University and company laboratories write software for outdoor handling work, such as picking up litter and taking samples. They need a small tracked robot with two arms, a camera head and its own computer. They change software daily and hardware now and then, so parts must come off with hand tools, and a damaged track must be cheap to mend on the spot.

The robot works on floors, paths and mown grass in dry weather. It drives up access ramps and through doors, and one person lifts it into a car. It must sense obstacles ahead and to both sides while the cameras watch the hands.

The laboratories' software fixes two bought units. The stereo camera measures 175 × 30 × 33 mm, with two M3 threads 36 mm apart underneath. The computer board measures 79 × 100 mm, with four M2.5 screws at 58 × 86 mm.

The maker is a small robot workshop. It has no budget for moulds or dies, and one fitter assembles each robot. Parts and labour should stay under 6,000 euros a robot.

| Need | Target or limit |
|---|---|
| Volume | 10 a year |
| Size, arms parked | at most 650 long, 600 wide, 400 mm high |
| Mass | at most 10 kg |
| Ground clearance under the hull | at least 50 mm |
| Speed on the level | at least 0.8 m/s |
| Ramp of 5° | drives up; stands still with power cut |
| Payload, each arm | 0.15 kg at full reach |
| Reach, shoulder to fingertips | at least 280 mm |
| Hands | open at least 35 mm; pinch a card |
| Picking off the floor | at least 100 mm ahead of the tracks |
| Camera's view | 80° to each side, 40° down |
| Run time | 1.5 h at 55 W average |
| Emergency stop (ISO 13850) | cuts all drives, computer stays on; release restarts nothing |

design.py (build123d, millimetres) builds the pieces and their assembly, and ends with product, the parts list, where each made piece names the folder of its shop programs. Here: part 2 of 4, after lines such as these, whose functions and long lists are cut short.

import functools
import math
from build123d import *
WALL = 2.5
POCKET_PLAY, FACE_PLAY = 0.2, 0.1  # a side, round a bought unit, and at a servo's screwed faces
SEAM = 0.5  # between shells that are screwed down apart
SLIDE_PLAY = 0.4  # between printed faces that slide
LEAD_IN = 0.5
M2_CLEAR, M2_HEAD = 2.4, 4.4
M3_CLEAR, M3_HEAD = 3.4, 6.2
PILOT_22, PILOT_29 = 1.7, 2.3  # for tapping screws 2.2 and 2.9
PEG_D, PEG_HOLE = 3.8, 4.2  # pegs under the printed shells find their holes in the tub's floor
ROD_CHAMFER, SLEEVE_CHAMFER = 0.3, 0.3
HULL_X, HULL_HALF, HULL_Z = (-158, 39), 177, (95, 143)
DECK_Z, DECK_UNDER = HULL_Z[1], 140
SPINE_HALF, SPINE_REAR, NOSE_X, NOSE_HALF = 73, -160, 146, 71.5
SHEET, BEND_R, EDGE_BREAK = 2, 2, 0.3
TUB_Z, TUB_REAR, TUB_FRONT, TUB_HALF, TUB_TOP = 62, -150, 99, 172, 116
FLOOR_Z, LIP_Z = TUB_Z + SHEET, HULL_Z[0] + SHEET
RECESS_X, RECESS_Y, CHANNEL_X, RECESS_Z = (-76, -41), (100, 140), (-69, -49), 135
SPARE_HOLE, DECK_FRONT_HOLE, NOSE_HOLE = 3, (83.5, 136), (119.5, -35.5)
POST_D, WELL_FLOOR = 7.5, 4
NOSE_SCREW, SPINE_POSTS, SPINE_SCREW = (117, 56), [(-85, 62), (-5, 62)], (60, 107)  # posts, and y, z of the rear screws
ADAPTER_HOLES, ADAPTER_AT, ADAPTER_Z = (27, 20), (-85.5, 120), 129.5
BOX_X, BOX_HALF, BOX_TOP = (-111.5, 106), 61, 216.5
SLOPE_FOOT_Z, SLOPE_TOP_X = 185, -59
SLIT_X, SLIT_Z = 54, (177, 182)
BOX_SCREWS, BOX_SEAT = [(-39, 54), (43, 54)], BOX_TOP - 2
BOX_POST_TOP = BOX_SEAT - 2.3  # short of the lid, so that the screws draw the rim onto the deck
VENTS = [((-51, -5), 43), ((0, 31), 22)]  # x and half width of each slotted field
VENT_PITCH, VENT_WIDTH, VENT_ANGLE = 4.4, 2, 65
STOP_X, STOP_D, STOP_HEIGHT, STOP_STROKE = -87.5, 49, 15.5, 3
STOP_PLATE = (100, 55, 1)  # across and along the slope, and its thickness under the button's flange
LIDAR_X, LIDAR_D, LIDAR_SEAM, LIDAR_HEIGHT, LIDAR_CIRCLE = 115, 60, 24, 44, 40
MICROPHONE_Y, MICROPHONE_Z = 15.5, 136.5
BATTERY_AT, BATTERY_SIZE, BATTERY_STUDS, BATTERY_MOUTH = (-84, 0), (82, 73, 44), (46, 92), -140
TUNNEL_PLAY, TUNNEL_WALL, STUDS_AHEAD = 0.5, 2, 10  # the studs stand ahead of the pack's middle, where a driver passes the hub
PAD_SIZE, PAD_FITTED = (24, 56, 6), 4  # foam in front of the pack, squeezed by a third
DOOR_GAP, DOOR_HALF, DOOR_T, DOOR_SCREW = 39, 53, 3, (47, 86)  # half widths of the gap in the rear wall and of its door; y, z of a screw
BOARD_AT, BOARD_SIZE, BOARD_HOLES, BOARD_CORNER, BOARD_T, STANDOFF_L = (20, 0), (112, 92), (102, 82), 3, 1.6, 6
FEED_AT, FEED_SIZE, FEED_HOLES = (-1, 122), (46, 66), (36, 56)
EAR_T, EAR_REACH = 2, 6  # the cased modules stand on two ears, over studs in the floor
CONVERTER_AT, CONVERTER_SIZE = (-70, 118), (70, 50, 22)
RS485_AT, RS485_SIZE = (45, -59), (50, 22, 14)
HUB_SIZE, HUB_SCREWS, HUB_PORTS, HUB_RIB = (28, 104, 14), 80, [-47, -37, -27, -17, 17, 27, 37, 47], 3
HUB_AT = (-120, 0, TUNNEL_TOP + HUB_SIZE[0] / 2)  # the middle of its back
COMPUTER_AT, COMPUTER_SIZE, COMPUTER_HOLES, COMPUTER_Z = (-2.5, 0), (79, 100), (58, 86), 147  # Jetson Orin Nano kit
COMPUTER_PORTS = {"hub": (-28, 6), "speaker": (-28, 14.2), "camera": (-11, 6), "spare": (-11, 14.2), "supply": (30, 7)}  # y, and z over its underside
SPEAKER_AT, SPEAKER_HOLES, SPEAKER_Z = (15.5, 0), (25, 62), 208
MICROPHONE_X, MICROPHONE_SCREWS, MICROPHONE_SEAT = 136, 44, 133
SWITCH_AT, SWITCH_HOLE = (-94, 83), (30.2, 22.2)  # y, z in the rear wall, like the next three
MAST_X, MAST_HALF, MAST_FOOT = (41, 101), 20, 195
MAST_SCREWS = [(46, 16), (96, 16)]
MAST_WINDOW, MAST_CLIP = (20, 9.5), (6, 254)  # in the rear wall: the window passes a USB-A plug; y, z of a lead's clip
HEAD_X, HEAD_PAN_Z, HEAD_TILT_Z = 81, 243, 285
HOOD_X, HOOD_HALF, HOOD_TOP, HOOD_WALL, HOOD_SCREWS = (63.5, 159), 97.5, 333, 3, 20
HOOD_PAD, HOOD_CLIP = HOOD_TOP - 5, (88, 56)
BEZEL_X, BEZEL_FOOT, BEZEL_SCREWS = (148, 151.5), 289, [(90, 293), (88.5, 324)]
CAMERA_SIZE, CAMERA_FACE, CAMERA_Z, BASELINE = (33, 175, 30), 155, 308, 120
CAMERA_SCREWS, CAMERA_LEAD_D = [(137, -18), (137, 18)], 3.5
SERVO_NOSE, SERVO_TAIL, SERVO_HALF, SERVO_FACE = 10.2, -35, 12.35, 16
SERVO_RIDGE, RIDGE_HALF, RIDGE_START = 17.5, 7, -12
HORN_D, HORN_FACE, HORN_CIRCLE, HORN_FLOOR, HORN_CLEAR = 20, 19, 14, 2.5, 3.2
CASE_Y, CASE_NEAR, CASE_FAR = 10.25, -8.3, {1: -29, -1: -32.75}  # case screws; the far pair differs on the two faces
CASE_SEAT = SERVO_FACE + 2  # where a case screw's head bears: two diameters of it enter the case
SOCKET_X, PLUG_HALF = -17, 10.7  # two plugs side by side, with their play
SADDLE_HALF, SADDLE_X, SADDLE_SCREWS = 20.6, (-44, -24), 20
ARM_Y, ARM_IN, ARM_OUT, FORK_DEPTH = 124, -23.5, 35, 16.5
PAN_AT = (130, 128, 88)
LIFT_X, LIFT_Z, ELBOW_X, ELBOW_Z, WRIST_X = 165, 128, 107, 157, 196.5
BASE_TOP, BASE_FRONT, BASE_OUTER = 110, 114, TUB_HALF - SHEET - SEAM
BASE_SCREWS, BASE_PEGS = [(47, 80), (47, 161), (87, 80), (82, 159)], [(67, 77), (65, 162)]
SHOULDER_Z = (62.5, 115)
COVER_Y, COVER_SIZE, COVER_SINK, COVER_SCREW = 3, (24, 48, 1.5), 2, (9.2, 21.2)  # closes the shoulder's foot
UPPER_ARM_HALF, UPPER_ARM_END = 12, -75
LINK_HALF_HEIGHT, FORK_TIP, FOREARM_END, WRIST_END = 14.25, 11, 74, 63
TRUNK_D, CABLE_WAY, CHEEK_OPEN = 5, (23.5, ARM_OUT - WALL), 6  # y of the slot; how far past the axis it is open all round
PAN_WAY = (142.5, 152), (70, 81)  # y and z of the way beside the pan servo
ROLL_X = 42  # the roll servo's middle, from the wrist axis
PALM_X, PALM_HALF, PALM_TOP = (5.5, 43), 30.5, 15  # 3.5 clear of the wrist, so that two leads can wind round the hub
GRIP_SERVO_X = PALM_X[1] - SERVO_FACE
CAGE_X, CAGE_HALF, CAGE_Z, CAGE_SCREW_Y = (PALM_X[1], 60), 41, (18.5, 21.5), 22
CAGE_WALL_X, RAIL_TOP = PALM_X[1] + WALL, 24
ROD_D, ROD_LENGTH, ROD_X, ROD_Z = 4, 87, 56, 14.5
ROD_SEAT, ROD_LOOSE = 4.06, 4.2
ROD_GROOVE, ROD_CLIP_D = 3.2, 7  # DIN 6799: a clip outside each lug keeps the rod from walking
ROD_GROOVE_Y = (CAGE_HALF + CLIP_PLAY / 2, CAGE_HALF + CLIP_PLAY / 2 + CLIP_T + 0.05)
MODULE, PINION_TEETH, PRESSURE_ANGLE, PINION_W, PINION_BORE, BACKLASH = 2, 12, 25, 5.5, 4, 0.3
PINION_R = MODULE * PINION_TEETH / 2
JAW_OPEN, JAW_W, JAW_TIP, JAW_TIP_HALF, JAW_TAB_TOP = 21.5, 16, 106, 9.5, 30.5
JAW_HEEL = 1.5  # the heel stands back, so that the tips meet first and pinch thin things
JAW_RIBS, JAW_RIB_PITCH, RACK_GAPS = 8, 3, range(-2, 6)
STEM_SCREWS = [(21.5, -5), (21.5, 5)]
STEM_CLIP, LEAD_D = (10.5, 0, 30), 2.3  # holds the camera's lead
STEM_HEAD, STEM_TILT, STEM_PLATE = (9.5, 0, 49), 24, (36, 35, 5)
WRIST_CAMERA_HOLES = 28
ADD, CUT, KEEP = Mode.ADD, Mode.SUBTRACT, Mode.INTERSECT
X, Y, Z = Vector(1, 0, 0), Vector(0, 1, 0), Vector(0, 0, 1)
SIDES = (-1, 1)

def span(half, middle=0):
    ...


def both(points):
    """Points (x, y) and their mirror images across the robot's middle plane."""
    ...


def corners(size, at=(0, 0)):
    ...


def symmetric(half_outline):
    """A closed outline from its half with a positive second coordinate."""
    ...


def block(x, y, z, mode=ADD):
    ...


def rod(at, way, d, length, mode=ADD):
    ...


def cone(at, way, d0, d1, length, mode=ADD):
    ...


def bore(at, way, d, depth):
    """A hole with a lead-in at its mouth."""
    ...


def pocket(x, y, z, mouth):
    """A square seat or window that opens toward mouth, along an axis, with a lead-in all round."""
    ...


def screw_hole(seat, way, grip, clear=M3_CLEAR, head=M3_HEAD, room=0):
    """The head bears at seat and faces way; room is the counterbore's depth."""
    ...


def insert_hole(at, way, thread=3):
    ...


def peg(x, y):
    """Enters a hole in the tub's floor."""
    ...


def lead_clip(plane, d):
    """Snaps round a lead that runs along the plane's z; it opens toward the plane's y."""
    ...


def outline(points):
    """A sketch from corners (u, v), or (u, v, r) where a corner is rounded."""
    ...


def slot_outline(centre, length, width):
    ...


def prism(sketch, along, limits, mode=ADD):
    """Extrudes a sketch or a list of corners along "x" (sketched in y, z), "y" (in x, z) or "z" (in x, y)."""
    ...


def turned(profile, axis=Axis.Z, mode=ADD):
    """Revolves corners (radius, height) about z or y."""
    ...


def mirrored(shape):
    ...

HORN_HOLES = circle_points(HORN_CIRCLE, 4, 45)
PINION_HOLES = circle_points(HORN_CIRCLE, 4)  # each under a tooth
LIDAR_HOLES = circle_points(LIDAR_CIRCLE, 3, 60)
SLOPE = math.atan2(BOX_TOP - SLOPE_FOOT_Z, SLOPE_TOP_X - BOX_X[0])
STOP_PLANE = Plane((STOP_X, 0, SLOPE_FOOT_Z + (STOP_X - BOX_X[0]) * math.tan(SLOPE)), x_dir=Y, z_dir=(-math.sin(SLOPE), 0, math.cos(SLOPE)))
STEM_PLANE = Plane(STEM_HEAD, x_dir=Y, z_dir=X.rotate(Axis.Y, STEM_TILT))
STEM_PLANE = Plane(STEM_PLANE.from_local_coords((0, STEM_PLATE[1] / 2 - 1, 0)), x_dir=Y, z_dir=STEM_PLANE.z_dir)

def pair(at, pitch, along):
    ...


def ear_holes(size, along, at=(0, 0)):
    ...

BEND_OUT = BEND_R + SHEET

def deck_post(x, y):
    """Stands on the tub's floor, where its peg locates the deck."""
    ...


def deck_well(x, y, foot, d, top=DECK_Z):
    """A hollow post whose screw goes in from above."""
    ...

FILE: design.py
def make_centre_deck():
    """The spine between the side decks: it carries computer, box and lidar, and ends in the nose."""
    inner = NOSE_HALF - WALL
    with BuildPart() as part:
        prism([(SPINE_REAR, HULL_Z[0]), (NOSE_X, HULL_Z[0]), (NOSE_X, DECK_UNDER - 2), (NOSE_X + 1.5, DECK_UNDER), (NOSE_X - 2, DECK_Z), (SPINE_REAR, DECK_Z)],
              "y", span(SPINE_HALF))
        for side in SIDES:
            block((HULL_X[1], NOSE_X), (side * NOSE_HALF, side * SPINE_HALF), (HULL_Z[0], DECK_UNDER - 2), CUT)
        block((HULL_X[0] + WALL, NOSE_X - WALL), span(inner), (HULL_Z[0], DECK_UNDER), CUT)
        block((HULL_X[0] + WALL, HULL_X[1] - WALL), span(SPINE_HALF), (HULL_Z[0], RECESS_Z - WALL), CUT)
        for side in SIDES:
            block((CHANNEL_X[0] - 2, CHANNEL_X[1] + 2), (side * 65, side * SPINE_HALF), (RECESS_Z - WALL, DECK_UNDER))
            block(CHANNEL_X, (side * 22, side * SPINE_HALF), (RECESS_Z, DECK_Z), CUT)
            block((HULL_X[1] + 1, 62), (side * (BOX_HALF + 0.5), side * SPINE_HALF), (RECESS_Z + 2, DECK_Z), CUT)
            rod((NOSE_X, side * MICROPHONE_Y, MICROPHONE_Z), -X, 3, WALL, CUT)
        for x, y in both(SPINE_POSTS):
            deck_post(x, y)
        for x, y in both([NOSE_SCREW]):
            deck_well(x, y, LIP_Z, 7)
        rod((*NOSE_HOLE, DECK_Z), -Z, SPARE_HOLE, DECK_Z - DECK_UNDER, CUT)
        # fixings, the lidar's cable hole and the notch for the battery door
        block((SPINE_REAR, HULL_X[0] + WALL), span(DOOR_HALF + 1), (HULL_Z[0], TUB_TOP + 1), CUT)
        for side in SIDES:
            y, z = side * SPINE_SCREW[0], SPINE_SCREW[1]
            prism([(SPINE_REAR + 1, z - 9), (TUB_REAR - 2, z - 9), (TUB_REAR, z - 5), (TUB_REAR, z + 5), (SPINE_REAR + 1, z + 5)], "y", span(5, y))
            screw_hole((TUB_REAR - WELL_FLOOR, y, z), -X, WELL_FLOOR, M3_CLEAR + 0.6, room=TUB_REAR - WELL_FLOOR - SPINE_REAR)
        for x, y in corners(COMPUTER_HOLES, COMPUTER_AT):
            rod((x, y, DECK_Z), Z, 8, COMPUTER_Z - DECK_Z)
            insert_hole((x, y, COMPUTER_Z), -Z, 2.5)
        for x, y in both(BOX_SCREWS):
            prism(slot_outline((x, y), 14, 7), "z", (DECK_Z, BOX_POST_TOP))
            insert_hole((x, y, BOX_POST_TOP), -Z, 2)
        for x, y in both([(BOX_X[0] + WALL + 4.4, BOX_HALF - WALL - 4.4), (BOX_X[1] - 13.4, BOX_HALF - WALL - 4.4)]):
            cone((x, y, DECK_Z), Z, 8, 6.5, 4)  # locates a corner of the box
        for x, y in LIDAR_HOLES:
            screw_hole((LIDAR_X + x, y, DECK_UNDER), -Z, DECK_Z - DECK_UNDER)
        for x, y in pair((MICROPHONE_X, 0), MICROPHONE_SCREWS, "y"):
            rod((x, y, MICROPHONE_SEAT), Z, 6, DECK_UNDER - MICROPHONE_SEAT)
            rod((x, y, MICROPHONE_SEAT), Z, PILOT_29, 8.6, CUT)
        rod((LIDAR_X, 0, DECK_UNDER), Z, 11, DECK_Z - DECK_UNDER, CUT)
    return part.part


def vent_slots():
    with BuildSketch(mode=Mode.PRIVATE) as slots:
        for (x0, x1), half in VENTS:
            with BuildSketch(mode=Mode.PRIVATE) as field:
                with Locations(Location(((x0 + x1) / 2, 0), VENT_ANGLE)):
                    with GridLocations(0, VENT_PITCH, 1, 21):
                        Rectangle(150, VENT_WIDTH)
                with Locations(((x0 + x1) / 2, 0)):
                    Rectangle(x1 - x0, 2 * half, mode=KEEP)
            add([face for face in field.faces() if face.area > 6])
    return slots.sketch


def make_computer_box():
    """Cover of the computer, with the mast's socket, the lidar's niche and the slit that its beam looks through."""
    rear, front = BOX_X
    drop, inner, niche_d, niche_top = WALL / math.cos(SLOPE), BOX_HALF - WALL, LIDAR_D + 2, DECK_Z + LIDAR_HEIGHT + 3
    slots = vent_slots()
    with BuildPart() as room:
        prism([(rear + WALL, DECK_Z), (front - WALL, DECK_Z), (front - WALL, BOX_TOP - WALL), (SLOPE_TOP_X + (drop - WALL) / math.tan(SLOPE), BOX_TOP - WALL),
               (rear + WALL, SLOPE_FOOT_Z + WALL * math.tan(SLOPE) - drop)], "y", span(inner))
        block((SLIT_X - WALL, front), span(BOX_HALF), (SLIT_Z[0] - WALL, SLIT_Z[1] + WALL), CUT)
        rod((LIDAR_X, 0, DECK_Z), Z, niche_d + 2 * WALL, MAST_FOOT - DECK_Z, CUT)
        block((MAST_X[0] - WALL, front), span(MAST_HALF + WALL), (niche_top + 1, BOX_TOP), CUT)
        for side in SIDES:
            block((front - 9, front), (side * (inner - 6), side * BOX_HALF), (DECK_Z, SLIT_Z[0]), CUT)
        for x, y in both(BOX_SCREWS):
            block(span(5, x), (y - math.copysign(4, y), math.copysign(BOX_HALF, y)), (BOX_SEAT - 2, BOX_TOP), CUT)
        for x, y in corners(SPEAKER_HOLES, SPEAKER_AT):
            rod((x, y, SPEAKER_Z), Z, 6, BOX_TOP - SPEAKER_Z, CUT)
    with BuildPart() as part:
        prism([(rear, -BOX_HALF), (front, -BOX_HALF, 10), (front, BOX_HALF, 10), (rear, BOX_HALF)], "z", (DECK_Z, SLIT_Z[0]))
        prism([(rear, -BOX_HALF), (front, -BOX_HALF, 4), (front, BOX_HALF, 4), (rear, BOX_HALF)], "z", (SLIT_Z[0], BOX_TOP))
        prism([(rear, SLOPE_FOOT_Z), (SLOPE_TOP_X, BOX_TOP), (rear, BOX_TOP)], "y", span(BOX_HALF), CUT)
        add(room.part, mode=CUT)
        round_end = (SLIT_Z[1] - SLIT_Z[0]) / 2 - 0.1
        prism([(SLIT_X, SLIT_Z[0], round_end), (front, SLIT_Z[0]), (front, SLIT_Z[1]), (SLIT_X, SLIT_Z[1], round_end)], "y", span(BOX_HALF), CUT)
        turned_niche = Pos(LIDAR_X, 0, 0) * (Plane.XZ * outline([(0, DECK_Z), (niche_d / 2, DECK_Z), (niche_d / 2, niche_top, 4), (0, niche_top)]))
        revolve(turned_niche, Axis((LIDAR_X, 0, 0), Z), mode=CUT)
        pocket((MAST_X[0] - POCKET_PLAY, front), span(MAST_HALF + POCKET_PLAY), (MAST_FOOT, BOX_TOP), Z)
        prism(slots, "z", (BOX_TOP - WALL, BOX_TOP), CUT)
        for x, y in both(BOX_SCREWS):
            screw_hole((x, y, BOX_SEAT), Z, 2, M2_CLEAR, 4.2, BOX_TOP - BOX_SEAT)
        for x, y in corners(SPEAKER_HOLES, SPEAKER_AT):
            rod((x, y, BOX_TOP), -Z, PILOT_29, BOX_TOP - SPEAKER_Z, CUT)
        rod(STOP_PLANE.origin, -STOP_PLANE.z_dir, 22.3, WALL + 0.1, CUT)  # 22 mm panel hole, IEC 60947-5-1
        # fixings and the cable way into the mast
        for x, y in both(MAST_SCREWS):
            screw_hole((x, y, MAST_FOOT - 3), -Z, 3, room=3)
        block((MAST_X[0] + WALL, MAST_X[0] + 16), span(10), (niche_top, MAST_FOOT), CUT)
    return part.part


def make_battery_cover():
    """A tunnel on the tub's floor, into which the pack slides from the rear."""
    x, y, z = BATTERY_SIZE[0] / 2, BATTERY_SIZE[1] / 2 + TUNNEL_PLAY, BATTERY_SIZE[2] + TUNNEL_PLAY
    mouth, end, side_y, roof = BATTERY_MOUTH - BATTERY_AT[0], x + PAD_FITTED, y + TUNNEL_WALL, z + TUNNEL_WALL
    hub_x, hub_z = HUB_AT[0] - BATTERY_AT[0], HUB_AT[2] - FLOOR_Z
    rib_x, rib_half, rib_top = hub_x - HUB_RIB, HUB_SCREWS / 2 + 5, hub_z + 5
    with BuildPart() as part:
        block((mouth, end + TUNNEL_WALL), span(side_y), (0, roof))
        prism([(u, v, 4) for u, v in symmetric([(u, BATTERY_STUDS[1] / 2 + 5) for u in span(BATTERY_STUDS[0] / 2 + 5, STUDS_AHEAD)])], "z", (0, EAR_T))
        pocket((mouth, end), span(y), (-1, z), -X)
        block((mouth, -x - 2), span(side_y), (6, z - 4), CUT)  # the pack's leads pass here
        block(span(x - 12), span(side_y), (8, z - 6), CUT)
        prism([(u, v, 6) for u, v in symmetric([(hub_x + HUB_SIZE[2], y - 8), (x - 8, y - 8)])], "z", (z, roof), CUT)
        prism([(side_y, roof), (rib_half, hub_z - 5), (rib_half, rib_top, 4), (-rib_half, rib_top, 4), (-rib_half, hub_z - 5), (-side_y, roof)], "x", (rib_x, hub_x))
        prism(slot_outline((0, hub_z - 4), HUB_SCREWS - 26, 10), "x", (rib_x, hub_x), CUT)
        for side in SIDES:
            prism([(mouth + 3, roof), (rib_x, roof), (rib_x, rib_top)], "y", span(1, side * (y - 6)))
            screw_hole((rib_x, side * HUB_SCREWS / 2, hub_z), -X, HUB_RIB)
        for u, v in corners(BATTERY_STUDS, (STUDS_AHEAD, 0)):
            bore((u, v, 0), Z, M3_CLEAR, EAR_T)
    return part.part


def make_battery_door():
    """Closes the rear wall's gap."""
    face, middle = TUB_REAR - DOOR_T, FLOOR_Z + BATTERY_SIZE[2] / 2
    with BuildPart() as part:
        prism([(y, z, 3) for y, z in [(-DOOR_HALF, TUB_Z), (DOOR_HALF, TUB_Z), (DOOR_HALF, TUB_TOP), (-DOOR_HALF, TUB_TOP)]], "x", (face, TUB_REAR))
        block((TUB_REAR, TUB_REAR + BEND_OUT - SEAM), span(DOOR_GAP - SLIDE_PLAY), (TUB_Z, TUB_TOP))
        chamfer(part.faces().sort_by(Axis.X)[-1].edges(), LEAD_IN)
        block((TUB_REAR, TUB_REAR + BEND_OUT), span(DOOR_GAP - 3), (TUB_Z + 3, TUB_TOP - 3), CUT)
        for side in SIDES:
            block((TUB_REAR, BATTERY_AT[0] - BATTERY_SIZE[0] / 2), span(2, side * 28), (middle - 12, middle - 3))
            screw_hole((face, side * DOOR_SCREW[0], DOOR_SCREW[1]), -X, DOOR_T, M3_CLEAR + 0.4)
    return part.part


def bare_board(size, holes):
    with BuildPart() as part:
        with BuildSketch():
            RectangleRounded(*size, BOARD_CORNER)
            with Locations(*corners(holes)):
                Circle(1.6, mode=CUT)
        extrude(amount=BOARD_T)
    return part.part


def make_power_board():
    """Stop relays with their monitor, precharge, brake resistor, resettable fuses and plugs.."""
    return bare_board(BOARD_SIZE, BOARD_HOLES)


def make_feed_board():
    """Fuses a converter's 12 V and joins it with the servo bus.."""
    return bare_board(FEED_SIZE, FEED_HOLES)


# ======================================================================== head

def horn_holes(centre, way, reach, centre_hole=False):
    """Four counterbored holes onto a horn whose face lies at centre and looks along way."""
    plane = Plane(centre, x_dir=Y if abs(way.X) else X, z_dir=way)
    for u, v in HORN_HOLES:
        screw_hole(plane.from_local_coords((u, v, HORN_FLOOR)), way, HORN_FLOOR, HORN_CLEAR, 6, reach)
    if centre_hole:
        rod(centre, way, 4, reach + HORN_FLOOR, CUT)


def case_screws(face, near=True, far=True):
    """Where screws enter the servo's horn face (1) or back (-1): x, y in its own coordinates."""
    return both([(x, CASE_Y) for x in [CASE_NEAR] * near + [CASE_FAR[face]] * far])


def make_mast():
    """Rectangular tube; the pan servo hangs under its top."""
    under = HEAD_PAN_Z + SERVO_FACE
    with BuildPart() as part:
        prism([(x, y, 2) for x, y in symmetric([(MAST_X[0], MAST_HALF), (MAST_X[1], MAST_HALF)])], "z", (MAST_FOOT, under + WALL))
        block((MAST_X[0] + WALL, MAST_X[1] - WALL), span(MAST_HALF - WALL), (MAST_FOOT, under), CUT)
        for x, y in both(MAST_SCREWS):
            block(span(3.5, x), span(3.3, y), (MAST_FOOT, MAST_FOOT + 9))
            insert_hole((x, y, MAST_FOOT), Z)
        # seat of the servo and its gussets; the leads leave at the rear, out of the neck's sweep
        for x, y in case_screws(1):
            face, wall = math.copysign(SERVO_HALF + POCKET_PLAY, y), math.copysign(MAST_HALF - WALL, y)
            prism([(face, under), (wall, under), (wall, under - 12), (face, under - 5)], "x", span(2.8, HEAD_X + x))
        rod((HEAD_X, 0, under), Z, HORN_D + 1, WALL, CUT)
        block((HEAD_X + SERVO_TAIL - POCKET_PLAY, HEAD_X), span(RIDGE_HALF + POCKET_PLAY), (under, under + WALL), CUT)
        for x, y in case_screws(1):
            screw_hole((HEAD_X + x, y, HEAD_PAN_Z + CASE_SEAT), Z, WALL, M2_CLEAR, M2_HEAD, WALL)
        pocket((MAST_X[0], MAST_X[0] + WALL), span(MAST_WINDOW[0] / 2), (BOX_TOP, BOX_TOP + MAST_WINDOW[1]), -X)
        for side, d in ((-1, CAMERA_LEAD_D), (1, LEAD_D)):
            lead_clip(Plane((MAST_X[0] - d / 2 - 1.5, side * MAST_CLIP[0], MAST_CLIP[1]), x_dir=Y, z_dir=Z), d)
    return part.part


def make_neck():
    """Fork on the pan horn that grips both horns of the tilt servo. Origin on the pan horn.."""
    rise, r = HEAD_TILT_Z - HEAD_PAN_Z - HORN_FACE, 11.5
    with BuildPart() as part:
        prism([(-r, 2), (r, 2), (r, rise + r, r - 0.1), (-r, rise + r, r - 0.1)], "y", span(HORN_FACE + 4.5))
        prism([(-HORN_FACE, 6, 2), (HORN_FACE, 6, 2), (HORN_FACE, rise + r), (-HORN_FACE, rise + r)], "x", span(r), CUT)
        chamfer([e for e in part.edges() if math.isclose(abs(e.center().Y), HORN_FACE) and e.center().Z > 9], LEAD_IN)
        rod((0, 0, 0), Z, 2 * (HORN_FACE + 5.5), rise + r, KEEP)  # no corner catches a lead
        rod((0, 0, 0), Z, HORN_D + 1, 2)
        horn_holes((0, 0, 0), Z, 4, True)
        for side in SIDES:
            horn_holes((0, side * HORN_FACE, rise), side * Y, 3, side < 0)
    return part.part


def saddle(back, half_width):
    """A U round a servo's tail, in the servo's coordinates."""
    with BuildPart() as part:
        block((back, SADDLE_X[1]), span(half_width), span(SADDLE_HALF))
        pocket((SERVO_TAIL, SADDLE_X[1]), span(half_width), span(SERVO_FACE + FACE_PLAY), X)
        block((SERVO_TAIL, SADDLE_X[1]), span(RIDGE_HALF + POCKET_PLAY), span(SERVO_RIDGE + POCKET_PLAY), CUT)
        for face in SIDES:
            for x, y in case_screws(face, near=False):
                screw_hole((x, y, face * CASE_SEAT), face * Z, WALL, M2_CLEAR, M2_HEAD, 3)
    return part.part


def make_tilt_bracket():
    """Hangs the tilt servo under the hood's four screws.."""
    back = HEAD_TILT_Z - HOOD_PAD
    blank = saddle(back, 13.8)
    with BuildPart() as part:
        add(blank)
        for y, z in corners((HOOD_SCREWS, HOOD_SCREWS)):
            insert_hole((back, y, z), X)
    return part.part


def hood_section(inset, foot):
    """Across the hood: a flat top, and chamfered shoulders that blend into upright cheeks."""
    half = [(HOOD_HALF - inset, foot), (HOOD_HALF - inset, 322 - 0.3 * inset, 8 - inset), (90.5 - 0.55 * inset, HOOD_TOP - inset)]
    return half + [(-y, *rest) for y, *rest in reversed(half)]


def make_hood():
    cheek = [(HOOD_X[0], HOOD_TOP), (HOOD_X[0], 327), (68.5, 322), (69.5, 314.5), (100, 284.5), (102, 281), (121, 281), (126, 276.5), (140, 276.5),
             (BEZEL_X[1], 288), (BEZEL_X[1], 313), (156, 317), (156, 328), (HOOD_X[1], 330), (HOOD_X[1], HOOD_TOP)]
    under = HOOD_TOP - HOOD_WALL
    with BuildPart() as part:
        prism(hood_section(0, 270), "x", HOOD_X)
        prism(hood_section(HOOD_WALL, 270), "x", HOOD_X, CUT)
        for side in SIDES:  # rear wall, ribs and bezel bosses
            prism([(side * 22, 316), (side * 95, 316), (side * 95, 322), (side * 89, under), (side * 22, under)], "x", (73, 73 + WALL))
            block((73, 118), (side * 22, side * (22 + WALL)), (under - 6, under))
            for y, z in BEZEL_SCREWS:
                rod((BEZEL_X[0], side * y, z), -X, 6, 10)
                block((BEZEL_X[0] - 10, BEZEL_X[0]), (side * y, side * (y + (6 if z < CAMERA_Z else 5))), span(2.5, z))
                rod((BEZEL_X[0], side * y, z), -X, PILOT_22, 9, CUT)
        for side, d in ((-1, CAMERA_LEAD_D), (1, LEAD_D)):
            lead_clip(Plane((HOOD_CLIP[0], side * HOOD_CLIP[1], under - d / 2 - 1.5), x_dir=X, z_dir=Y), d)
        block(span(15, HEAD_X), span(22), (HOOD_PAD, under))
        prism(cheek, "y", span(HOOD_HALF), KEEP)
        plan = symmetric([(HOOD_X[0], 84), (70, HOOD_HALF), (HOOD_X[1] - 6, HOOD_HALF), (HOOD_X[1], HOOD_HALF - 4)])
        prism([(x, y, 8) if x == HOOD_X[1] - 6 else (x, y) for x, y in plan], "z", (270, HOOD_TOP), KEEP)
        for x, y in corners((HOOD_SCREWS, HOOD_SCREWS), (HEAD_X, 0)):
            screw_hole((x, y, HOOD_PAD + 3), Z, 3, room=2)
    return part.part


def make_camera_bezel():
    """Closes the hood round the camera, which stands on its shelf."""
    depth, width, height = CAMERA_SIZE
    with BuildPart() as part:
        prism(hood_section(HOOD_WALL + SLIDE_PLAY, BEZEL_FOOT), "x", BEZEL_X)
        prism(slot_outline((0, CAMERA_Z), width + 0.6, height + 0.6), "x", BEZEL_X, CUT)
        block((CAMERA_FACE - depth + 6, BEZEL_X[0]), span(60), (BEZEL_FOOT, CAMERA_Z - height / 2))
        for x, y in CAMERA_SCREWS:
            screw_hole((x, y, BEZEL_FOOT), -Z, 4)
        for side in SIDES:
            for y, z in BEZEL_SCREWS:
                screw_hole((BEZEL_X[0] + 2, side * y, z), X, 2, 2.5, 4.6, 2)
    return part.part

# ======================================================================== arms

@functools.cache
def make_left_arm_base():
    """Low foredeck beside the nose; the shoulder pan servo lies in its point."""
    pan_x, pan_y, pan_z = PAN_AT
    rear, inner, tail = HULL_X[1] + SEAM, NOSE_HALF + SEAM, pan_x + SERVO_TAIL
    plan = [(rear, inner), (TUB_FRONT, inner), (TUB_FRONT, pan_y - 17), (BASE_FRONT, pan_y - 15), (BASE_FRONT, pan_y + 15), (91, BASE_OUTER), (rear, BASE_OUTER)]
    with BuildPart() as part:
        prism(plan, "z", (FLOOR_Z, BASE_TOP))
        chamfer(part.edges().group_by(Axis.Z)[-1].sort_by_distance((102, 157, BASE_TOP))[0], 6)
        # hollow, servo seat and fixings
        prism([(rear, inner + WALL), (TUB_FRONT - WALL, inner + WALL), (TUB_FRONT - WALL, pan_y - 17), (tail - 4, pan_y - 17), (tail - 4, pan_y + 17),
               (tail + 2, pan_y + 17), (tail + 2, pan_y + 24), (84, BASE_OUTER - WALL), (rear, BASE_OUTER - WALL)], "z", (FLOOR_Z, BASE_TOP - WALL), CUT)
        prism([(BASE_OUTER - 1.5, FLOOR_Z), (BASE_OUTER, FLOOR_Z), (BASE_OUTER, FLOOR_Z + 1.5)], "x", (rear, TUB_FRONT), CUT)  # clears the tub's bend
        for x, y in BASE_SCREWS:
            deck_well(x, y, FLOOR_Z, M3_HEAD, BASE_TOP)
        for (x, y), wall in zip(BASE_PEGS, (inner + WALL, BASE_OUTER - WALL)):
            rod((x, y, FLOOR_Z), Z, PEG_D + 3, 6)
            block(span(2, x), (y, wall), (FLOOR_Z + 2, FLOOR_Z + 6))
            peg(x, y)
        pocket((tail, BASE_FRONT), span(SERVO_HALF + POCKET_PLAY, pan_y), span(SERVO_FACE + FACE_PLAY, pan_z), X)
        block((tail, BASE_FRONT), span(RIDGE_HALF + POCKET_PLAY, pan_y), span(SERVO_RIDGE + POCKET_PLAY, pan_z), CUT)
        block((tail - 4, BASE_FRONT), span(RIDGE_HALF + POCKET_PLAY, pan_y), (FLOOR_Z, pan_z - SERVO_FACE), CUT)
        block((pan_x + SOCKET_X - 9, BASE_FRONT), span(PLUG_HALF + 1.5, pan_y), (FLOOR_Z, pan_z - SERVO_FACE), CUT)  # room for the plugs
        pocket((tail - 6, BASE_FRONT), *PAN_WAY, X)  # the leads leave here; their slack for the pan lies in a loop in the hollow
        for face in SIDES:
            for x, y in case_screws(face, near=False):
                screw_hole((pan_x + x, pan_y + y, pan_z + face * CASE_SEAT), face * Z, WALL, M2_CLEAR, M2_HEAD, 8)
    return part.part


def make_servo_saddle():
    """Screwed to a servo's tail, then drawn into its link by two screws from behind.."""
    blank = saddle(SADDLE_X[0], SERVO_HALF)
    with BuildPart() as part:
        add(blank)
        for side in SIDES:
            insert_hole((SADDLE_X[0], 0, side * SADDLE_SCREWS / 2), X)
    return part.part


def cover_screws():
    return [(side * COVER_SCREW[0], side * COVER_SCREW[1]) for side in SIDES]


def make_shoulder_cover():
    """Shuts the shoulder's foot, through which the leads are threaded."""
    with BuildPart() as part:
        with BuildSketch():
            RectangleRounded(COVER_SIZE[0] - 2 * POCKET_PLAY, COVER_SIZE[1] - 2 * POCKET_PLAY, 1)
            with Locations(*cover_screws()):
                Circle(1.25, mode=CUT)
        extrude(amount=COVER_SIZE[2] / 2, both=True)
    return part.part


@functools.cache
def make_left_shoulder():
    """Upright block round the lift servo, with two arms that grip the pan horns. Origin on the lift axis."""
    x, y, z = PAN_AT[0] - LIFT_X, PAN_AT[1] - ARM_Y, PAN_AT[2] - LIFT_Z
    foot, top, half = SHOULDER_Z[0] - LIFT_Z, SHOULDER_Z[1] - LIFT_Z, 14.5
    with BuildSketch() as lug:
        with Locations((x, y)):
            Circle(11)
        Polygon((x - 2, y - 10.8), (-half, y - 16), (-half, y + 16), (x - 2, y + 10.8), align=None)
    with BuildPart() as part:
        prism([(half, ARM_IN, 2), (half, ARM_OUT, 2), (-9.5, ARM_OUT), (-half, ARM_OUT - 7), (-half, ARM_IN + 1.5), (-11.5, ARM_IN)], "z", (foot, top))
        chamfer(part.faces().sort_by(Axis.Z)[-1].edges(), 0.6)
        prism(lug.sketch, "z", (foot, z - HORN_FACE))
        prism(lug.sketch, "z", (z + HORN_FACE, top - 1))
        for face in SIDES:
            nose, level = x - 11, z + face * HORN_FACE
            prism([(nose, level), (nose + 4, level), (nose, level + face * 2 * LEAD_IN)], "y", span(11, y), CUT)  # lead-in for the horn
            horn_holes((x, y, level), face * Z, 6, face > 0)
        # pocket of the saddle, hollow foot with its cover's bosses, cable duct and room for the plugs
        room, floor = SERVO_HALF + POCKET_PLAY, foot + COVER_SINK + COVER_SIZE[2]
        pocket(span(room), span(SADDLE_HALF + POCKET_PLAY), (SADDLE_X[0], top), Z)
        pocket(span(COVER_SIZE[0] / 2), span(COVER_SIZE[1] / 2, COVER_Y), (foot, SADDLE_X[0] - 3), -Z)
        block((-9, half - WALL), (SADDLE_HALF + 2.2, CABLE_WAY[1]), (floor, top - 2), CUT)
        pocket(span(CHEEK_OPEN), (SADDLE_HALF, CABLE_WAY[1]), (top - 3, top), Z)
        block(span(room), (SADDLE_HALF, SADDLE_HALF + 6), (SADDLE_X[1] - 8, top), CUT)
        pocket((-half, -half + WALL), (y + 10, y + 22), [v - LIFT_Z for v in PAN_WAY[1]], -X)
        for u, v in cover_screws():
            rod((u, v + COVER_Y, floor), Z, 6, 7)
            rod((u, v + COVER_Y, floor), Z, PILOT_22, 7, CUT)
        for side in SIDES:
            screw_hole((0, side * SADDLE_SCREWS / 2, SADDLE_X[0] - 3), -Z, 3)
    return part.part


def fork(part, way, half_height):
    """Opens a link's end at the origin for a servo, and slots its outer cheek for the leads; the link runs along way * x."""
    block((way * FORK_DEPTH, -way * 20), span(HORN_FACE), span(half_height), CUT)
    chamfer([e for e in part.edges() if math.isclose(abs(e.center().Y), HORN_FACE) and way * e.center().X < FORK_DEPTH - 1], LEAD_IN)
    horn_holes((0, -HORN_FACE, 0), -Y, 5, True)
    horn_holes((0, HORN_FACE, 0), Y, ARM_OUT)
    block((way * CHEEK_OPEN, -way * 20), CABLE_WAY, span(half_height), CUT)
    block((0, way * (FORK_DEPTH + 3)), CABLE_WAY, span(half_height - 2), CUT)


def link_skin(front, rear, half_height, fork_end):
    """A link's outer body: a bar with one end rounded, and its edges broken."""
    r = half_height - 0.05
    ends = [(x, z, r) if x == fork_end else (x, z) for x, z in symmetric([(rear, half_height), (front, half_height)])]
    with BuildPart() as part:
        prism(ends, "y", (ARM_IN, ARM_OUT))
        square_end = part.faces().sort_by(Axis.X)[0 if fork_end == front else -1]
        fillet({*part.faces().sort_by(Axis.Y)[0].edges(), *part.faces().sort_by(Axis.Y)[-1].edges(), *square_end.edges()}, 0.8)
    return part.part


@functools.cache
def make_left_upper_arm():
    """Lies back from the lift axis at its origin; the elbow servo stands in its far end."""
    x, z, half = ELBOW_X - LIFT_X, ELBOW_Z - LIFT_Z, UPPER_ARM_HALF
    skin = link_skin(half, UPPER_ARM_END, half, half)
    with BuildPart() as part:
        add(skin)
        fork(part, -1, half)
        pocket(span(SERVO_HALF + POCKET_PLAY, x), span(SERVO_FACE + FACE_PLAY), (z + SERVO_TAIL, half), Z)
        block(span(RIDGE_HALF + POCKET_PLAY, x), span(SERVO_RIDGE + POCKET_PLAY), (z + SERVO_TAIL, half), CUT)
        for face in SIDES:
            for u, v in case_screws(face, near=False):
                screw_hole((x + v, -face * CASE_SEAT, z + u), -face * Y, WALL, M2_CLEAR, M2_HEAD, ARM_OUT)
        # hollow, cable way and room for the plugs
        block((x + SERVO_HALF + 3, -FORK_DEPTH - 2), (ARM_IN + 2, ARM_OUT - 2), span(half - 2), CUT)
        block((x - RIDGE_HALF, -FORK_DEPTH - 2), (SERVO_RIDGE + 2, ARM_OUT - 2), (1, half - 2), CUT)
        block((x - RIDGE_HALF, -FORK_DEPTH - 2), CABLE_WAY, span(half - 2), CUT)
        pocket(span(SERVO_HALF + POCKET_PLAY, x), (SERVO_FACE, CABLE_WAY[1]), (1, half), Z)
    return part.part


@functools.cache
def make_left_forearm():
    """Origin on the elbow axis; the wrist pitch servo stands out of its front."""
    half, seat = LINK_HALF_HEIGHT, WRIST_X - ELBOW_X + SADDLE_X[0]
    room = span(SERVO_HALF + POCKET_PLAY)
    skin = link_skin(FOREARM_END, -FORK_TIP, half, -FORK_TIP)
    with BuildPart() as part:
        add(skin)
        fork(part, 1, half)
        pocket((seat, FOREARM_END), span(SADDLE_HALF + POCKET_PLAY), room, X)
        # hollow, cable duct, the saddle's screws, and room for the plugs and the lift servo's nose
        rod((LIFT_X - ELBOW_X, -SERVO_RIDGE, LIFT_Z - ELBOW_Z), Y, 31, 2 * SERVO_RIDGE, CUT)
        block((FORK_DEPTH + 2, seat - 3), (ARM_IN + 2, SADDLE_HALF + 2.2), room, CUT)
        block((FORK_DEPTH + 2, FOREARM_END - 2), (SADDLE_HALF + 2.2, ARM_OUT - 2), room, CUT)
        block((FOREARM_END - 16, FOREARM_END), (SADDLE_HALF, CABLE_WAY[1]), room, CUT)
        for side in SIDES:
            screw_hole((seat - 3, side * SADDLE_SCREWS / 2, 0), -X, 3, head=7, room=seat - 3 - FORK_DEPTH)
    return part.part


@functools.cache
def make_left_wrist():
    """Origin on the pitch axis; the roll servo slides in through the outer face and closes it."""
    half, room, back = LINK_HALF_HEIGHT, span(SERVO_HALF + POCKET_PLAY), ROLL_X - SERVO_FACE
    skin = link_skin(WRIST_END, -FORK_TIP, half, -FORK_TIP)
    with BuildPart() as part:
        add(skin)
        fork(part, 1, half)
        pocket((back, ROLL_X + SERVO_FACE + POCKET_PLAY), (-SERVO_NOSE, ARM_OUT), room, Y)
        block((ROLL_X - SERVO_RIDGE - POCKET_PLAY, back), (-RIDGE_START - 1, ARM_OUT), span(RIDGE_HALF + POCKET_PLAY), CUT)
        block((ROLL_X, ROLL_X + HORN_FACE + POCKET_PLAY), (0, ARM_OUT), span(HORN_D / 2 + POCKET_PLAY), CUT)
        rod((ROLL_X, 0, 0), X, HORN_D + 1, WRIST_END - ROLL_X, CUT)
        prism([(49, 4.5, 1), (61, 4.5, 1), (61, room[1], 1), (49, room[1], 1)], "y", (ARM_IN, ARM_IN + 2), CUT)  # the gripper's lead leaves here
        rod((46, ARM_IN, 3), Y, 2.5, 2, CUT)
        # cable ways, room for the plugs and the servo's screws
        block((FORK_DEPTH + 2, WRIST_END - 2), (ARM_IN + 2, -SERVO_NOSE - 2), room, CUT)
        block((FORK_DEPTH + 2, back - 2), (ARM_IN + 2, HORN_FACE), span(6), CUT)
        block((FORK_DEPTH + 2, back), (HORN_FACE, CABLE_WAY[1]), span(half - 2), CUT)
        pocket((FORK_DEPTH, back), (11.5, HORN_FACE), span(PLUG_HALF + 1), -X)
        for u, v in case_screws(-1, far=False):
            screw_hole((ROLL_X - CASE_SEAT, -u, v), -X, WALL, M2_CLEAR, M2_HEAD, ROLL_X - CASE_SEAT - FORK_DEPTH)
    return part.part


def make_right_arm_base():
    return mirrored(make_left_arm_base())


def make_right_shoulder():
    return mirrored(make_left_shoulder())


def make_right_upper_arm():
    return mirrored(make_left_upper_arm())


def make_right_forearm():
    return mirrored(make_left_forearm())


def make_right_wrist():
    return mirrored(make_left_wrist())


# ======================================================================== grippers

def make_gripper_base():
    """Eight-sided housing on the roll horn; the jaw servo stands in it, tail down."""
    half, foot, back = SERVO_HALF + POCKET_PLAY, SERVO_TAIL, GRIP_SERVO_X - SERVO_FACE
    side_outline = [(half + 2, foot), (half + 2, -PALM_TOP), (16.5, -PALM_TOP), (PALM_HALF, -4.5), (PALM_HALF, 4.5), (16.5, PALM_TOP)]
    with BuildPart() as part:
        prism(side_outline + [(-y, z) for y, z in reversed(side_outline)], "x", PALM_X)
        rod((0, 0, 0), X, HORN_D, HORN_FLOOR)
        rod((HORN_FLOOR, 0, 0), X, HORN_D + 4, PALM_X[0] - HORN_FLOOR)
        for side in SIDES:
            prism([(side * (half + 2), foot + 1), (side * 24, -9), (side * (half + 2), -9)], "x", (PALM_X[0] + 3, PALM_X[0] + 9))
            rod((21.5, side * PALM_HALF, 0), -side * Y, 4.5, 4, CUT)
            insert_hole((PALM_X[1], side * CAGE_SCREW_Y, 0), -X)
        # servo pocket with a hollow in each cheek, window for the plugs and screw holes
        prism(symmetric([(-24, 5.5), (-17.5, SERVO_NOSE), (17.5, SERVO_NOSE), (24, 5.5)]), "x", (back + 3, PALM_X[1] - 8), CUT)
        pocket((back, PALM_X[1]), span(half), (foot, SERVO_NOSE + POCKET_PLAY), X)
        block((back - 1.7, back), span(RIDGE_HALF + POCKET_PLAY), (foot, RIDGE_START + 0.5), CUT)
        pocket((PALM_X[0], back), span(PLUG_HALF), (SOCKET_X - 6, SOCKET_X + 3), -X)
        horn_holes((0, 0, 0), X, back - HORN_FLOOR, True)
        for x, y in STEM_SCREWS:
            screw_hole((x, y, PALM_TOP - 2), -Z, 2, 2.5, 4.8, 3)
    return part.part


def make_gripper_frame():
    """Open channel with a rail along each flange and a lug at each rod's end."""
    (back, front), eye = CAGE_X, CAGE_X[1] - ROD_X
    with BuildPart() as part:
        block((back, CAGE_WALL_X), span(CAGE_HALF), span(CAGE_Z[1]))
        block((back, CAGE_WALL_X), span(SERVO_HALF + 2.2), (SERVO_TAIL - 2, 0))
        for side in SIDES:
            prism(symmetric([(back, CAGE_HALF), (front, CAGE_HALF)]), "z", [side * z for z in CAGE_Z])
            block((front - 4, front), span(CAGE_HALF), (side * CAGE_Z[1], side * RAIL_TOP))
            for end in SIDES:
                prism([(ROD_X - eye, side * CAGE_Z[0]), (ROD_X - eye, side * (ROD_Z - eye), eye - 0.1), (front, side * (ROD_Z - eye), eye - 0.1),
                       (front, side * CAGE_Z[0])], "y", (end * (JAW_OPEN + JAW_W), end * CAGE_HALF))
                bore((ROD_X, end * CAGE_HALF, side * ROD_Z), -end * Y, ROD_SEAT, CAGE_HALF - JAW_OPEN - JAW_W)
            screw_hole((CAGE_WALL_X, side * CAGE_SCREW_Y, 0), X, CAGE_WALL_X - back)
        prism(symmetric([(back - 7, 13), (back, CAGE_HALF - 4)]), "z", (CAGE_Z[0], CAGE_Z[1]))
        block((back - 7, back + 4.5), span(5.5), CAGE_Z, CUT)
        # seat of the servo
        rod((back, 0, 0), X, HORN_D + 1, CAGE_WALL_X - back, CUT)
        block((back, CAGE_WALL_X), span(RIDGE_HALF + POCKET_PLAY), (SERVO_TAIL - POCKET_PLAY, 0), CUT)
        for u, v in case_screws(1, near=False):
            screw_hole((GRIP_SERVO_X + CASE_SEAT, v, u), X, WALL, M2_CLEAR, M2_HEAD, 1)
    return part.part


def make_guide_rod():
    """Ground stainless bar with a groove for a clip near each end."""
    r, end, (near, far) = ROD_D / 2, ROD_LENGTH / 2, ROD_GROOVE_Y
    half = [(r, near), (ROD_GROOVE / 2, near), (ROD_GROOVE / 2, far), (r, far), (r, end - ROD_CHAMFER), (r - ROD_CHAMFER, end), (0, end)]
    with BuildPart() as part:
        turned(symmetric(half))
    return part.part


def make_pinion():
    """Involute teeth."""
    angle = math.radians(PRESSURE_ANGLE)
    base, tip, root = PINION_R * math.cos(angle), PINION_R + MODULE, PINION_R - 1.25 * MODULE

    def flank(r, side):
        a = math.acos(base / max(r, base))
        half = (math.pi * MODULE / 2 - BACKLASH / 2) / (2 * PINION_R) + math.tan(angle) - angle - math.tan(a) + a
        return r * math.cos(half), side * r * math.sin(half)

    with BuildSketch() as tooth:
        with BuildLine():
            for side in SIDES:
                Line(flank(root - 0.3, side), flank(base, side))
                Spline(*[flank(base + (tip - base) * k / 4, side) for k in range(5)])
            Line(flank(tip, -1), flank(tip, 1))
            Line(flank(root - 0.3, -1), flank(root - 0.3, 1))
        make_face()
    with BuildPart() as part:
        with BuildSketch():
            Circle(root)
            with PolarLocations(0, PINION_TEETH):
                add(tooth.sketch)
            with Locations(*PINION_HOLES):
                Circle(HORN_CLEAR / 2, mode=CUT)
            Circle(PINION_BORE / 2, mode=CUT)
        extrude(amount=PINION_W)
    return part.part


def make_finger():
    """Finger, slider and rack in one, as it stands open on +y; the other is the same, turned over."""
    inner, outer = JAW_OPEN + JAW_HEEL, JAW_OPEN + JAW_W
    plate, root = CAGE_X[1] + SLIDE_PLAY, CAGE_X[1] + 6.5
    rack_x, back = (CAGE_WALL_X + SLIDE_PLAY, GRIP_SERVO_X + HORN_FACE + PINION_W), CAGE_Z[0] - SLIDE_PLAY
    pitch, lean = math.pi * MODULE, math.tan(math.radians(PRESSURE_ANGLE))
    tip_z, root_z, gap = PINION_R - MODULE, PINION_R + 1.25 * MODULE, pitch / 4 + BACKLASH / 4

    def face(x):
        """The gripping face runs in from the heel to the tip."""
        return inner - JAW_HEEL * (x - root) / (JAW_TIP - root)

    with BuildPart() as hollow:
        prism(symmetric([(root, 18), (root + 15, 13), (JAW_TIP, JAW_TIP_HALF - 4.5)]), "y", (JAW_OPEN, outer))
        prism([(root, face(root) + WALL), (JAW_TIP, face(JAW_TIP) + WALL), (JAW_TIP, outer), (root, outer)], "z", span(JAW_TAB_TOP), KEEP)
    with BuildPart() as part:
        # tapered blade, hollowed between its two braces
        prism(symmetric([(root, 22), (root + 15, 16.5), (JAW_TIP, JAW_TIP_HALF)]), "y", (JAW_OPEN, outer))
        prism([(root, face(root)), (JAW_TIP, face(JAW_TIP)), (JAW_TIP, JAW_OPEN + 3.5), (root, outer - 4)], "z", span(JAW_TAB_TOP), KEEP)
        add(hollow.part, mode=CUT)
        for k in range(JAW_RIBS):
            x = JAW_TIP - 2.5 - JAW_RIB_PITCH * k
            prism([(x - 1.35, face(x) - 0.4), (x + 1.35, face(x) - 0.4), (x, face(x) + 0.8)], "z", span(JAW_TAB_TOP), CUT)
        block((plate, root), (inner, outer), span(RAIL_TOP))
        for side in SIDES:
            tab = [(plate, RAIL_TOP - 1), (root, RAIL_TOP - 1), (root - 2.5, JAW_TAB_TOP, 1), (ROD_X - 1, JAW_TAB_TOP, 1), (ROD_X - 3, RAIL_TOP + SLIDE_PLAY),
                   (plate, RAIL_TOP + SLIDE_PLAY)]
            for y in (inner, outer - 5):  # the tabs lie over the rail and don't hook behind it
                prism([(x, side * z, *r) for x, z, *r in tab], "y", (y, y + 5))
            block((ROD_X - 3.7, plate), (inner, outer), (side * (ROD_Z - 3.8), side * back))
        # rack
        block(rack_x, (-1.4 * pitch, outer), (tip_z, back))
        block((rack_x[1], plate), (inner, outer), (root_z, back))
        for k in RACK_GAPS:
            y, wide, narrow = (k + 0.5) * pitch, gap + MODULE * lean, gap - 1.25 * MODULE * lean
            prism([(y - wide, tip_z), (y + wide, tip_z), (y + narrow, root_z), (y - narrow, root_z)], "x", rack_x, CUT)
        for side in SIDES:
            for y, way in ((inner, Y), (outer, -Y)):
                bore((ROD_X, y, side * ROD_Z), way, ROD_LOOSE, outer - inner)
    return part.part


def make_camera_stem():
    """Leans back from the gripper's top and holds the wrist camera looking down at the finger tips."""
    width, height, thick = STEM_PLATE
    top = PALM_TOP + 3
    with BuildPart() as part:
        prism([(x, y, 1.5) for x, y in symmetric([(16, 10.5), (31, 10.5)])], "z", (PALM_TOP, top))
        fillet(part.faces().sort_by(Axis.Z)[-1].edges(), 0.6)
        for z, x0, x1, half in ((top, 17, 29.5, 9.8), (top + 1, 18, 28, 9.2), (top + 3.5, 18, 24.5, 8.8)):  # the stem blends into its foot
            with BuildSketch(Plane.XY.offset(z)):
                with Locations(((x0 + x1) / 2, 0)):
                    RectangleRounded(x1 - x0, 2 * half, 1)
        loft(ruled=True)
        for z, x0, x1, half in ((top, 18.5, 27.5, 9), (top + 9, 15.5, 22, 10), (STEM_HEAD[2] + 1, STEM_HEAD[0] - 3.5, STEM_HEAD[0], 16)):
            with BuildSketch(Plane.XY.offset(z)):
                with Locations(((x0 + x1) / 2, 0)):
                    RectangleRounded(x1 - x0, 2 * half, 1)
        loft()
        prism([(23, top), (29, top), (12, top + 25), (10, top + 25)], "y", span(1.5))
        with BuildSketch(STEM_PLANE) as plate:
            Rectangle(width, height)
            chamfer(plate.vertices(), 2)
        extrude(amount=-thick)
        with BuildSketch(STEM_PLANE):
            RectangleRounded(width - 6, height - 12, 2)
            RectangleRounded(width - 14, height - 6, 2)
        extrude(amount=-1.5, mode=CUT)
        with BuildSketch(STEM_PLANE):
            Circle(5.4)
            with Locations(*corners((WRIST_CAMERA_HOLES, WRIST_CAMERA_HOLES))):
                Circle(PILOT_22 / 2)
        extrude(amount=-thick, mode=CUT)
        for x, y in STEM_SCREWS:
            rod((x, y, PALM_TOP), Z, PILOT_22, 8.2, CUT)
        lead_clip(Plane(STEM_CLIP, x_dir=Y, z_dir=Z.rotate(Axis.Y, -STEM_TILT)), LEAD_D)
    return part.part


# ======================================================================== bought units

def servo_case(screw_holes):
    with BuildPart() as part:
        prism([(x, y, 2) for x, y in symmetric([(SERVO_TAIL, SERVO_HALF), (SERVO_NOSE, SERVO_HALF)])], "z", span(SERVO_FACE))
        chamfer(part.faces().sort_by(Axis.Z)[0].edges() + part.faces().sort_by(Axis.Z)[-1].edges(), 0.5)
        block((SERVO_TAIL + 0.5, RIDGE_START), span(RIDGE_HALF), (0, SERVO_RIDGE))
        block((SERVO_TAIL + 0.5, SOCKET_X - 3), span(RIDGE_HALF), (-SERVO_RIDGE, 0))
        rod((0, 0, -SERVO_FACE), Z, 6, 2 * SERVO_FACE, CUT)
        for side in SIDES:
            block(span(2.5, SOCKET_X), (side * 0.5, side * 10), (-SERVO_RIDGE, -SERVO_FACE + 5), CUT)  # two keyed three-pin bus sockets
            for x, y in case_screws(side):
                rod((x, y, side * SERVO_FACE), -side * Z, screw_holes, 5.5, CUT)
    return part.part


def make_servo_case():
    """Plastic, with plain pilot holes for tapping screws."""
    return servo_case(PILOT_22)


def make_lift_servo_case():
    """The stronger servo of the same size has an aluminium case, tapped M2."""
    return servo_case(2)


def servo_output(faces):
    with BuildPart() as part:
        rod((0, 0, -HORN_FACE if -1 in faces else -SERVO_FACE), Z, 5.9, HORN_FACE + (HORN_FACE if -1 in faces else SERVO_FACE))
        for face in faces:
            rod((0, 0, face * HORN_FACE), -face * Z, HORN_D, HORN_FACE - SERVO_FACE - 0.1)
            for x, y in HORN_HOLES:
                rod((x, y, face * HORN_FACE), -face * Z, 3, HORN_FACE - SERVO_FACE, CUT)
    return part.part


def make_servo_output():
    """Output shaft with its driven horn and its idler horn."""
    return servo_output(SIDES)


def make_servo_horn():
    """Output shaft with the driven horn alone."""
    return servo_output([1])


def make_stereo_camera():
    """ZED 2 class; origin in the middle of its face."""
    depth, width, height = CAMERA_SIZE
    with BuildPart() as part:
        prism(slot_outline((0, 0), width, height), "x", (-depth, 0))
        fillet(part.faces().sort_by(Axis.X)[-1].edges(), 2.5)
        for side in SIDES:
            cone((0, side * BASELINE / 2, 0), -X, 22, 17, 1.5, CUT)
            cone((-1.5, side * BASELINE / 2, 0), X, 11, 7, 1)
        rod((0, 19, 0), -X, 2, 1, CUT)  # light sensor
        prism(slot_outline((-30, 0), 9, 3.5), "x", (-depth, 7 - depth), CUT)  # USB-C socket
        for x, y in CAMERA_SCREWS:
            rod((x - CAMERA_FACE, y, -height / 2), Z, 3, 6, CUT)
    return part.part


def make_wrist_camera():
    """32 mm camera board with an M8 lens; z is its line of sight."""
    with BuildPart() as part:
        block(span(16), span(16), (-1.6, 0))
        rod((0, 0, 0), Z, 10, 15)
        cone((0, 0, 15), -Z, 8, 5, 1.5, CUT)
        block((-6, 4), (-15, -11), (-14, -1.6))  # plug
        for x, y in corners((WRIST_CAMERA_HOLES, WRIST_CAMERA_HOLES)):
            rod((x, y, 0), -Z, 2.4, 1.6, CUT)
    return part.part


def make_lidar_base():
    with BuildPart() as part:
        rod((0, 0, 0), Z, LIDAR_D, LIDAR_SEAM - 0.3)
        rod((0, 0, 0), Z, 20, LIDAR_SEAM + 6)
        block(span(4), span(2.5), (0, 4), CUT)  # socket
        for x, y in LIDAR_HOLES:
            rod((x, y, 0), Z, 3, 7, CUT)
    return part.part


def make_lidar_head():
    r = LIDAR_D / 2
    with BuildPart() as part:
        turned([(10.05, LIDAR_SEAM), (r, LIDAR_SEAM), (r - 0.8, LIDAR_HEIGHT - 9, 6), (r - 4, LIDAR_HEIGHT, 1.5), (0, LIDAR_HEIGHT),
                (0, LIDAR_SEAM + 6.1), (10.05, LIDAR_SEAM + 6.1)])
        beam = sum(SLIT_Z) / 2 - DECK_Z
        prism(slot_outline((-13.5, beam), 21, 8), "x", (r - 16, r), CUT)  # receiver
        extrude(Plane.YZ.offset(r - 10) * slot_outline((-13.5, beam), 21, 8), 10, taper=-14, mode=CUT)
        rod((r - 12, 12, beam), X, 8, 12, CUT)  # laser
        cone((r - 6, 12, beam), X, 8, 12, 6, CUT)
    return part.part


def make_stop_button():
    """Body of the stop button; z = 0 is the yellow plate's face."""
    with BuildPart() as part:
        turned([(0, -34), (10, -34), (10, -14), (11, -14), (11, 0), (22, 0), (22, 7), (0, 7)])
        for x, y in corners((8, 9)):  # two contacts
            block(span(0.4, x), span(1.4, y), (-40, -34))
    return part.part


def make_stop_cap():
    r = STOP_D / 2
    with BuildPart() as part:
        turned([(22.1, STOP_STROKE), (r, STOP_STROKE), (r, STOP_HEIGHT, 1), (0, STOP_HEIGHT), (0, 7 + STOP_STROKE), (22.1, 7 + STOP_STROKE)])
    return part.part


def make_stop_plate():
    """Yellow ground behind the stop button's red cap."""
    with BuildPart() as part:
        with BuildSketch():
            RectangleRounded(*STOP_PLATE[:2], 4)
            Circle(22.3 / 2, mode=CUT)
        extrude(amount=STOP_PLATE[2])
    return part.part


def make_battery():
    """Eight 18650 cells with their protection board on top, in a sleeve with a pull strap; its leads leave at the rear, and end in an XT60 and an XT30."""
    length, width, height = BATTERY_SIZE
    with BuildPart() as part:
        prism([(-length / 2, 0, 9), (length / 2, 0, 9), (length / 2, height, 4), (-length / 2, height, 4)], "y", span(width / 2))
        chamfer(part.faces().sort_by(Axis.Y)[0].edges() + part.faces().sort_by(Axis.Y)[-1].edges(), 1)
    return part.part


def make_battery_pad():
    with BuildPart() as part:
        block(span(PAD_SIZE[0] / 2), span(PAD_SIZE[1] / 2), (0, PAD_SIZE[2]))
    return part.part


def make_computer():
    """Carrier board, module, finned sink and fan; the sockets look to the rear."""
    x, y = COMPUTER_SIZE[0] / 2, COMPUTER_SIZE[1] / 2
    with BuildPart() as part:
        block(span(x), span(y), (0, 1.6))
        block((-16, 29), span(35), (1.6, 10))
        block((-14, 27), span(30), (10, 29))
        for k in range(7):
            block((-14, 27), span(2, 8 * k - 24), (13, 22), CUT)
        rod((6.5, 0, 29), -Z, 36, 6, CUT)
        rod((6.5, 0, 29), -Z, 14, 16)
        for middle, half, high in ((-28, 7.3, 17.6), (-11, 7.3, 17.6), (7, 8, 15), (30, 4.5, 12)):
            block((-x, -x + 17), span(half, middle), (1.6, high))
        for name, (v, z) in COMPUTER_PORTS.items():
            if name == "supply":
                rod((-x, v, z), X, 5.7, 9, CUT)
            else:
                block((-x, -x + 9), span(6.3, v), span(2.6, z), CUT)  # USB-A
        for u, v in corners(COMPUTER_HOLES):
            rod((u, v, 0), Z, 2.75, 1.6, CUT)
    return part.part


def cased_unit(size, sockets=(), fins=0, ears=None):
    """A module in a case; sockets: x, y and z limits of each; ears: the axis along which its two ears stand out."""
    with BuildPart() as part:
        prism([(x, y, 2) for x, y in symmetric([(-size[0] / 2, size[1] / 2), (size[0] / 2, size[1] / 2)])], "z", (0, size[2]))
        for k in range(fins):
            block(span(size[0]), span(1.5, 6 * k - 3 * (fins - 1)), (size[2] - 6, size[2]), CUT)
        for x, y in ear_holes(size, ears) if ears else ():
            block(span(EAR_REACH, x), span(EAR_REACH, y), (0, EAR_T))
            rod((x, y, 0), Z, M3_CLEAR + 0.2, EAR_T, CUT)
        for limits in sockets:
            block(*limits, CUT)
    return part.part


def make_converter():
    """Its two leads leave at the front and end in XT60 plugs."""
    return cased_unit(CONVERTER_SIZE, fins=7, ears="y")


def make_usb_hub():
    case = cased_unit(HUB_SIZE, [(span(6.3), span(2.6, y), (HUB_SIZE[2] - 7, HUB_SIZE[2])) for y in HUB_PORTS])
    with BuildPart() as part:
        add(case)
        for x, y in pair((0, 0), HUB_SCREWS, "y"):
            rod((x, y, 0), Z, 3, 6, CUT)
    return part.part


def make_rs485_adapter():
    return cased_unit(RS485_SIZE, [(span(4.5, x), span(2.5), (RS485_SIZE[2] - 6, RS485_SIZE[2])) for x in span(14)], ears="x")


def hanging_module(size, holes, lumps):
    """A board that hangs under bosses: its top at z = 0, its parts (x, y, depth) below."""
    with BuildPart() as part:
        block(span(size[0] / 2), span(size[1] / 2), (-1.6, 0))
        for x, y, depth in lumps:
            block(x, y, (-1.6 - depth, -1.6))
        for x, y in holes:
            rod((x, y, 0), -Z, 3.1, 1.6, CUT)
    return part.part


def make_bus_adapter():
    return hanging_module((34, 27), corners(ADAPTER_HOLES), [((-17, -9.5), span(4.5), 3.5), ((10, 17), span(5), 6), (span(5), (-13.5, -6), 9)])


def make_speaker():
    return hanging_module((31, 69), corners(SPEAKER_HOLES), [(span(15), span(26), 14)])


def make_microphone():
    return hanging_module((12, 52), pair((0, 0), MICROPHONE_SCREWS, "y"), [((0, 6), span(3, side * MICROPHONE_Y), 3) for side in SIDES])


def make_main_switch():
    """z = 0 is the panel's face; x runs up."""
    long, short = (size / 2 - 0.1 for size in SWITCH_HOLE)
    with BuildPart() as part:
        block(span(short), span(long), (-20, 0))
        block(span(12.5), span(16), (0, 2))
        prism([(-11, 2), (11, 2), (11, 5), (0, 3)], "x", span(8.5))
        for side in SIDES:
            prism([(side * (long - 1), -SHEET), (side * (long + 0.6), -SHEET), (side * (long - 1), -9)], "x", span(4))  # snap lugs
            block(span(3.15), span(0.4, side * 6), (-29, -20))
    return part.part
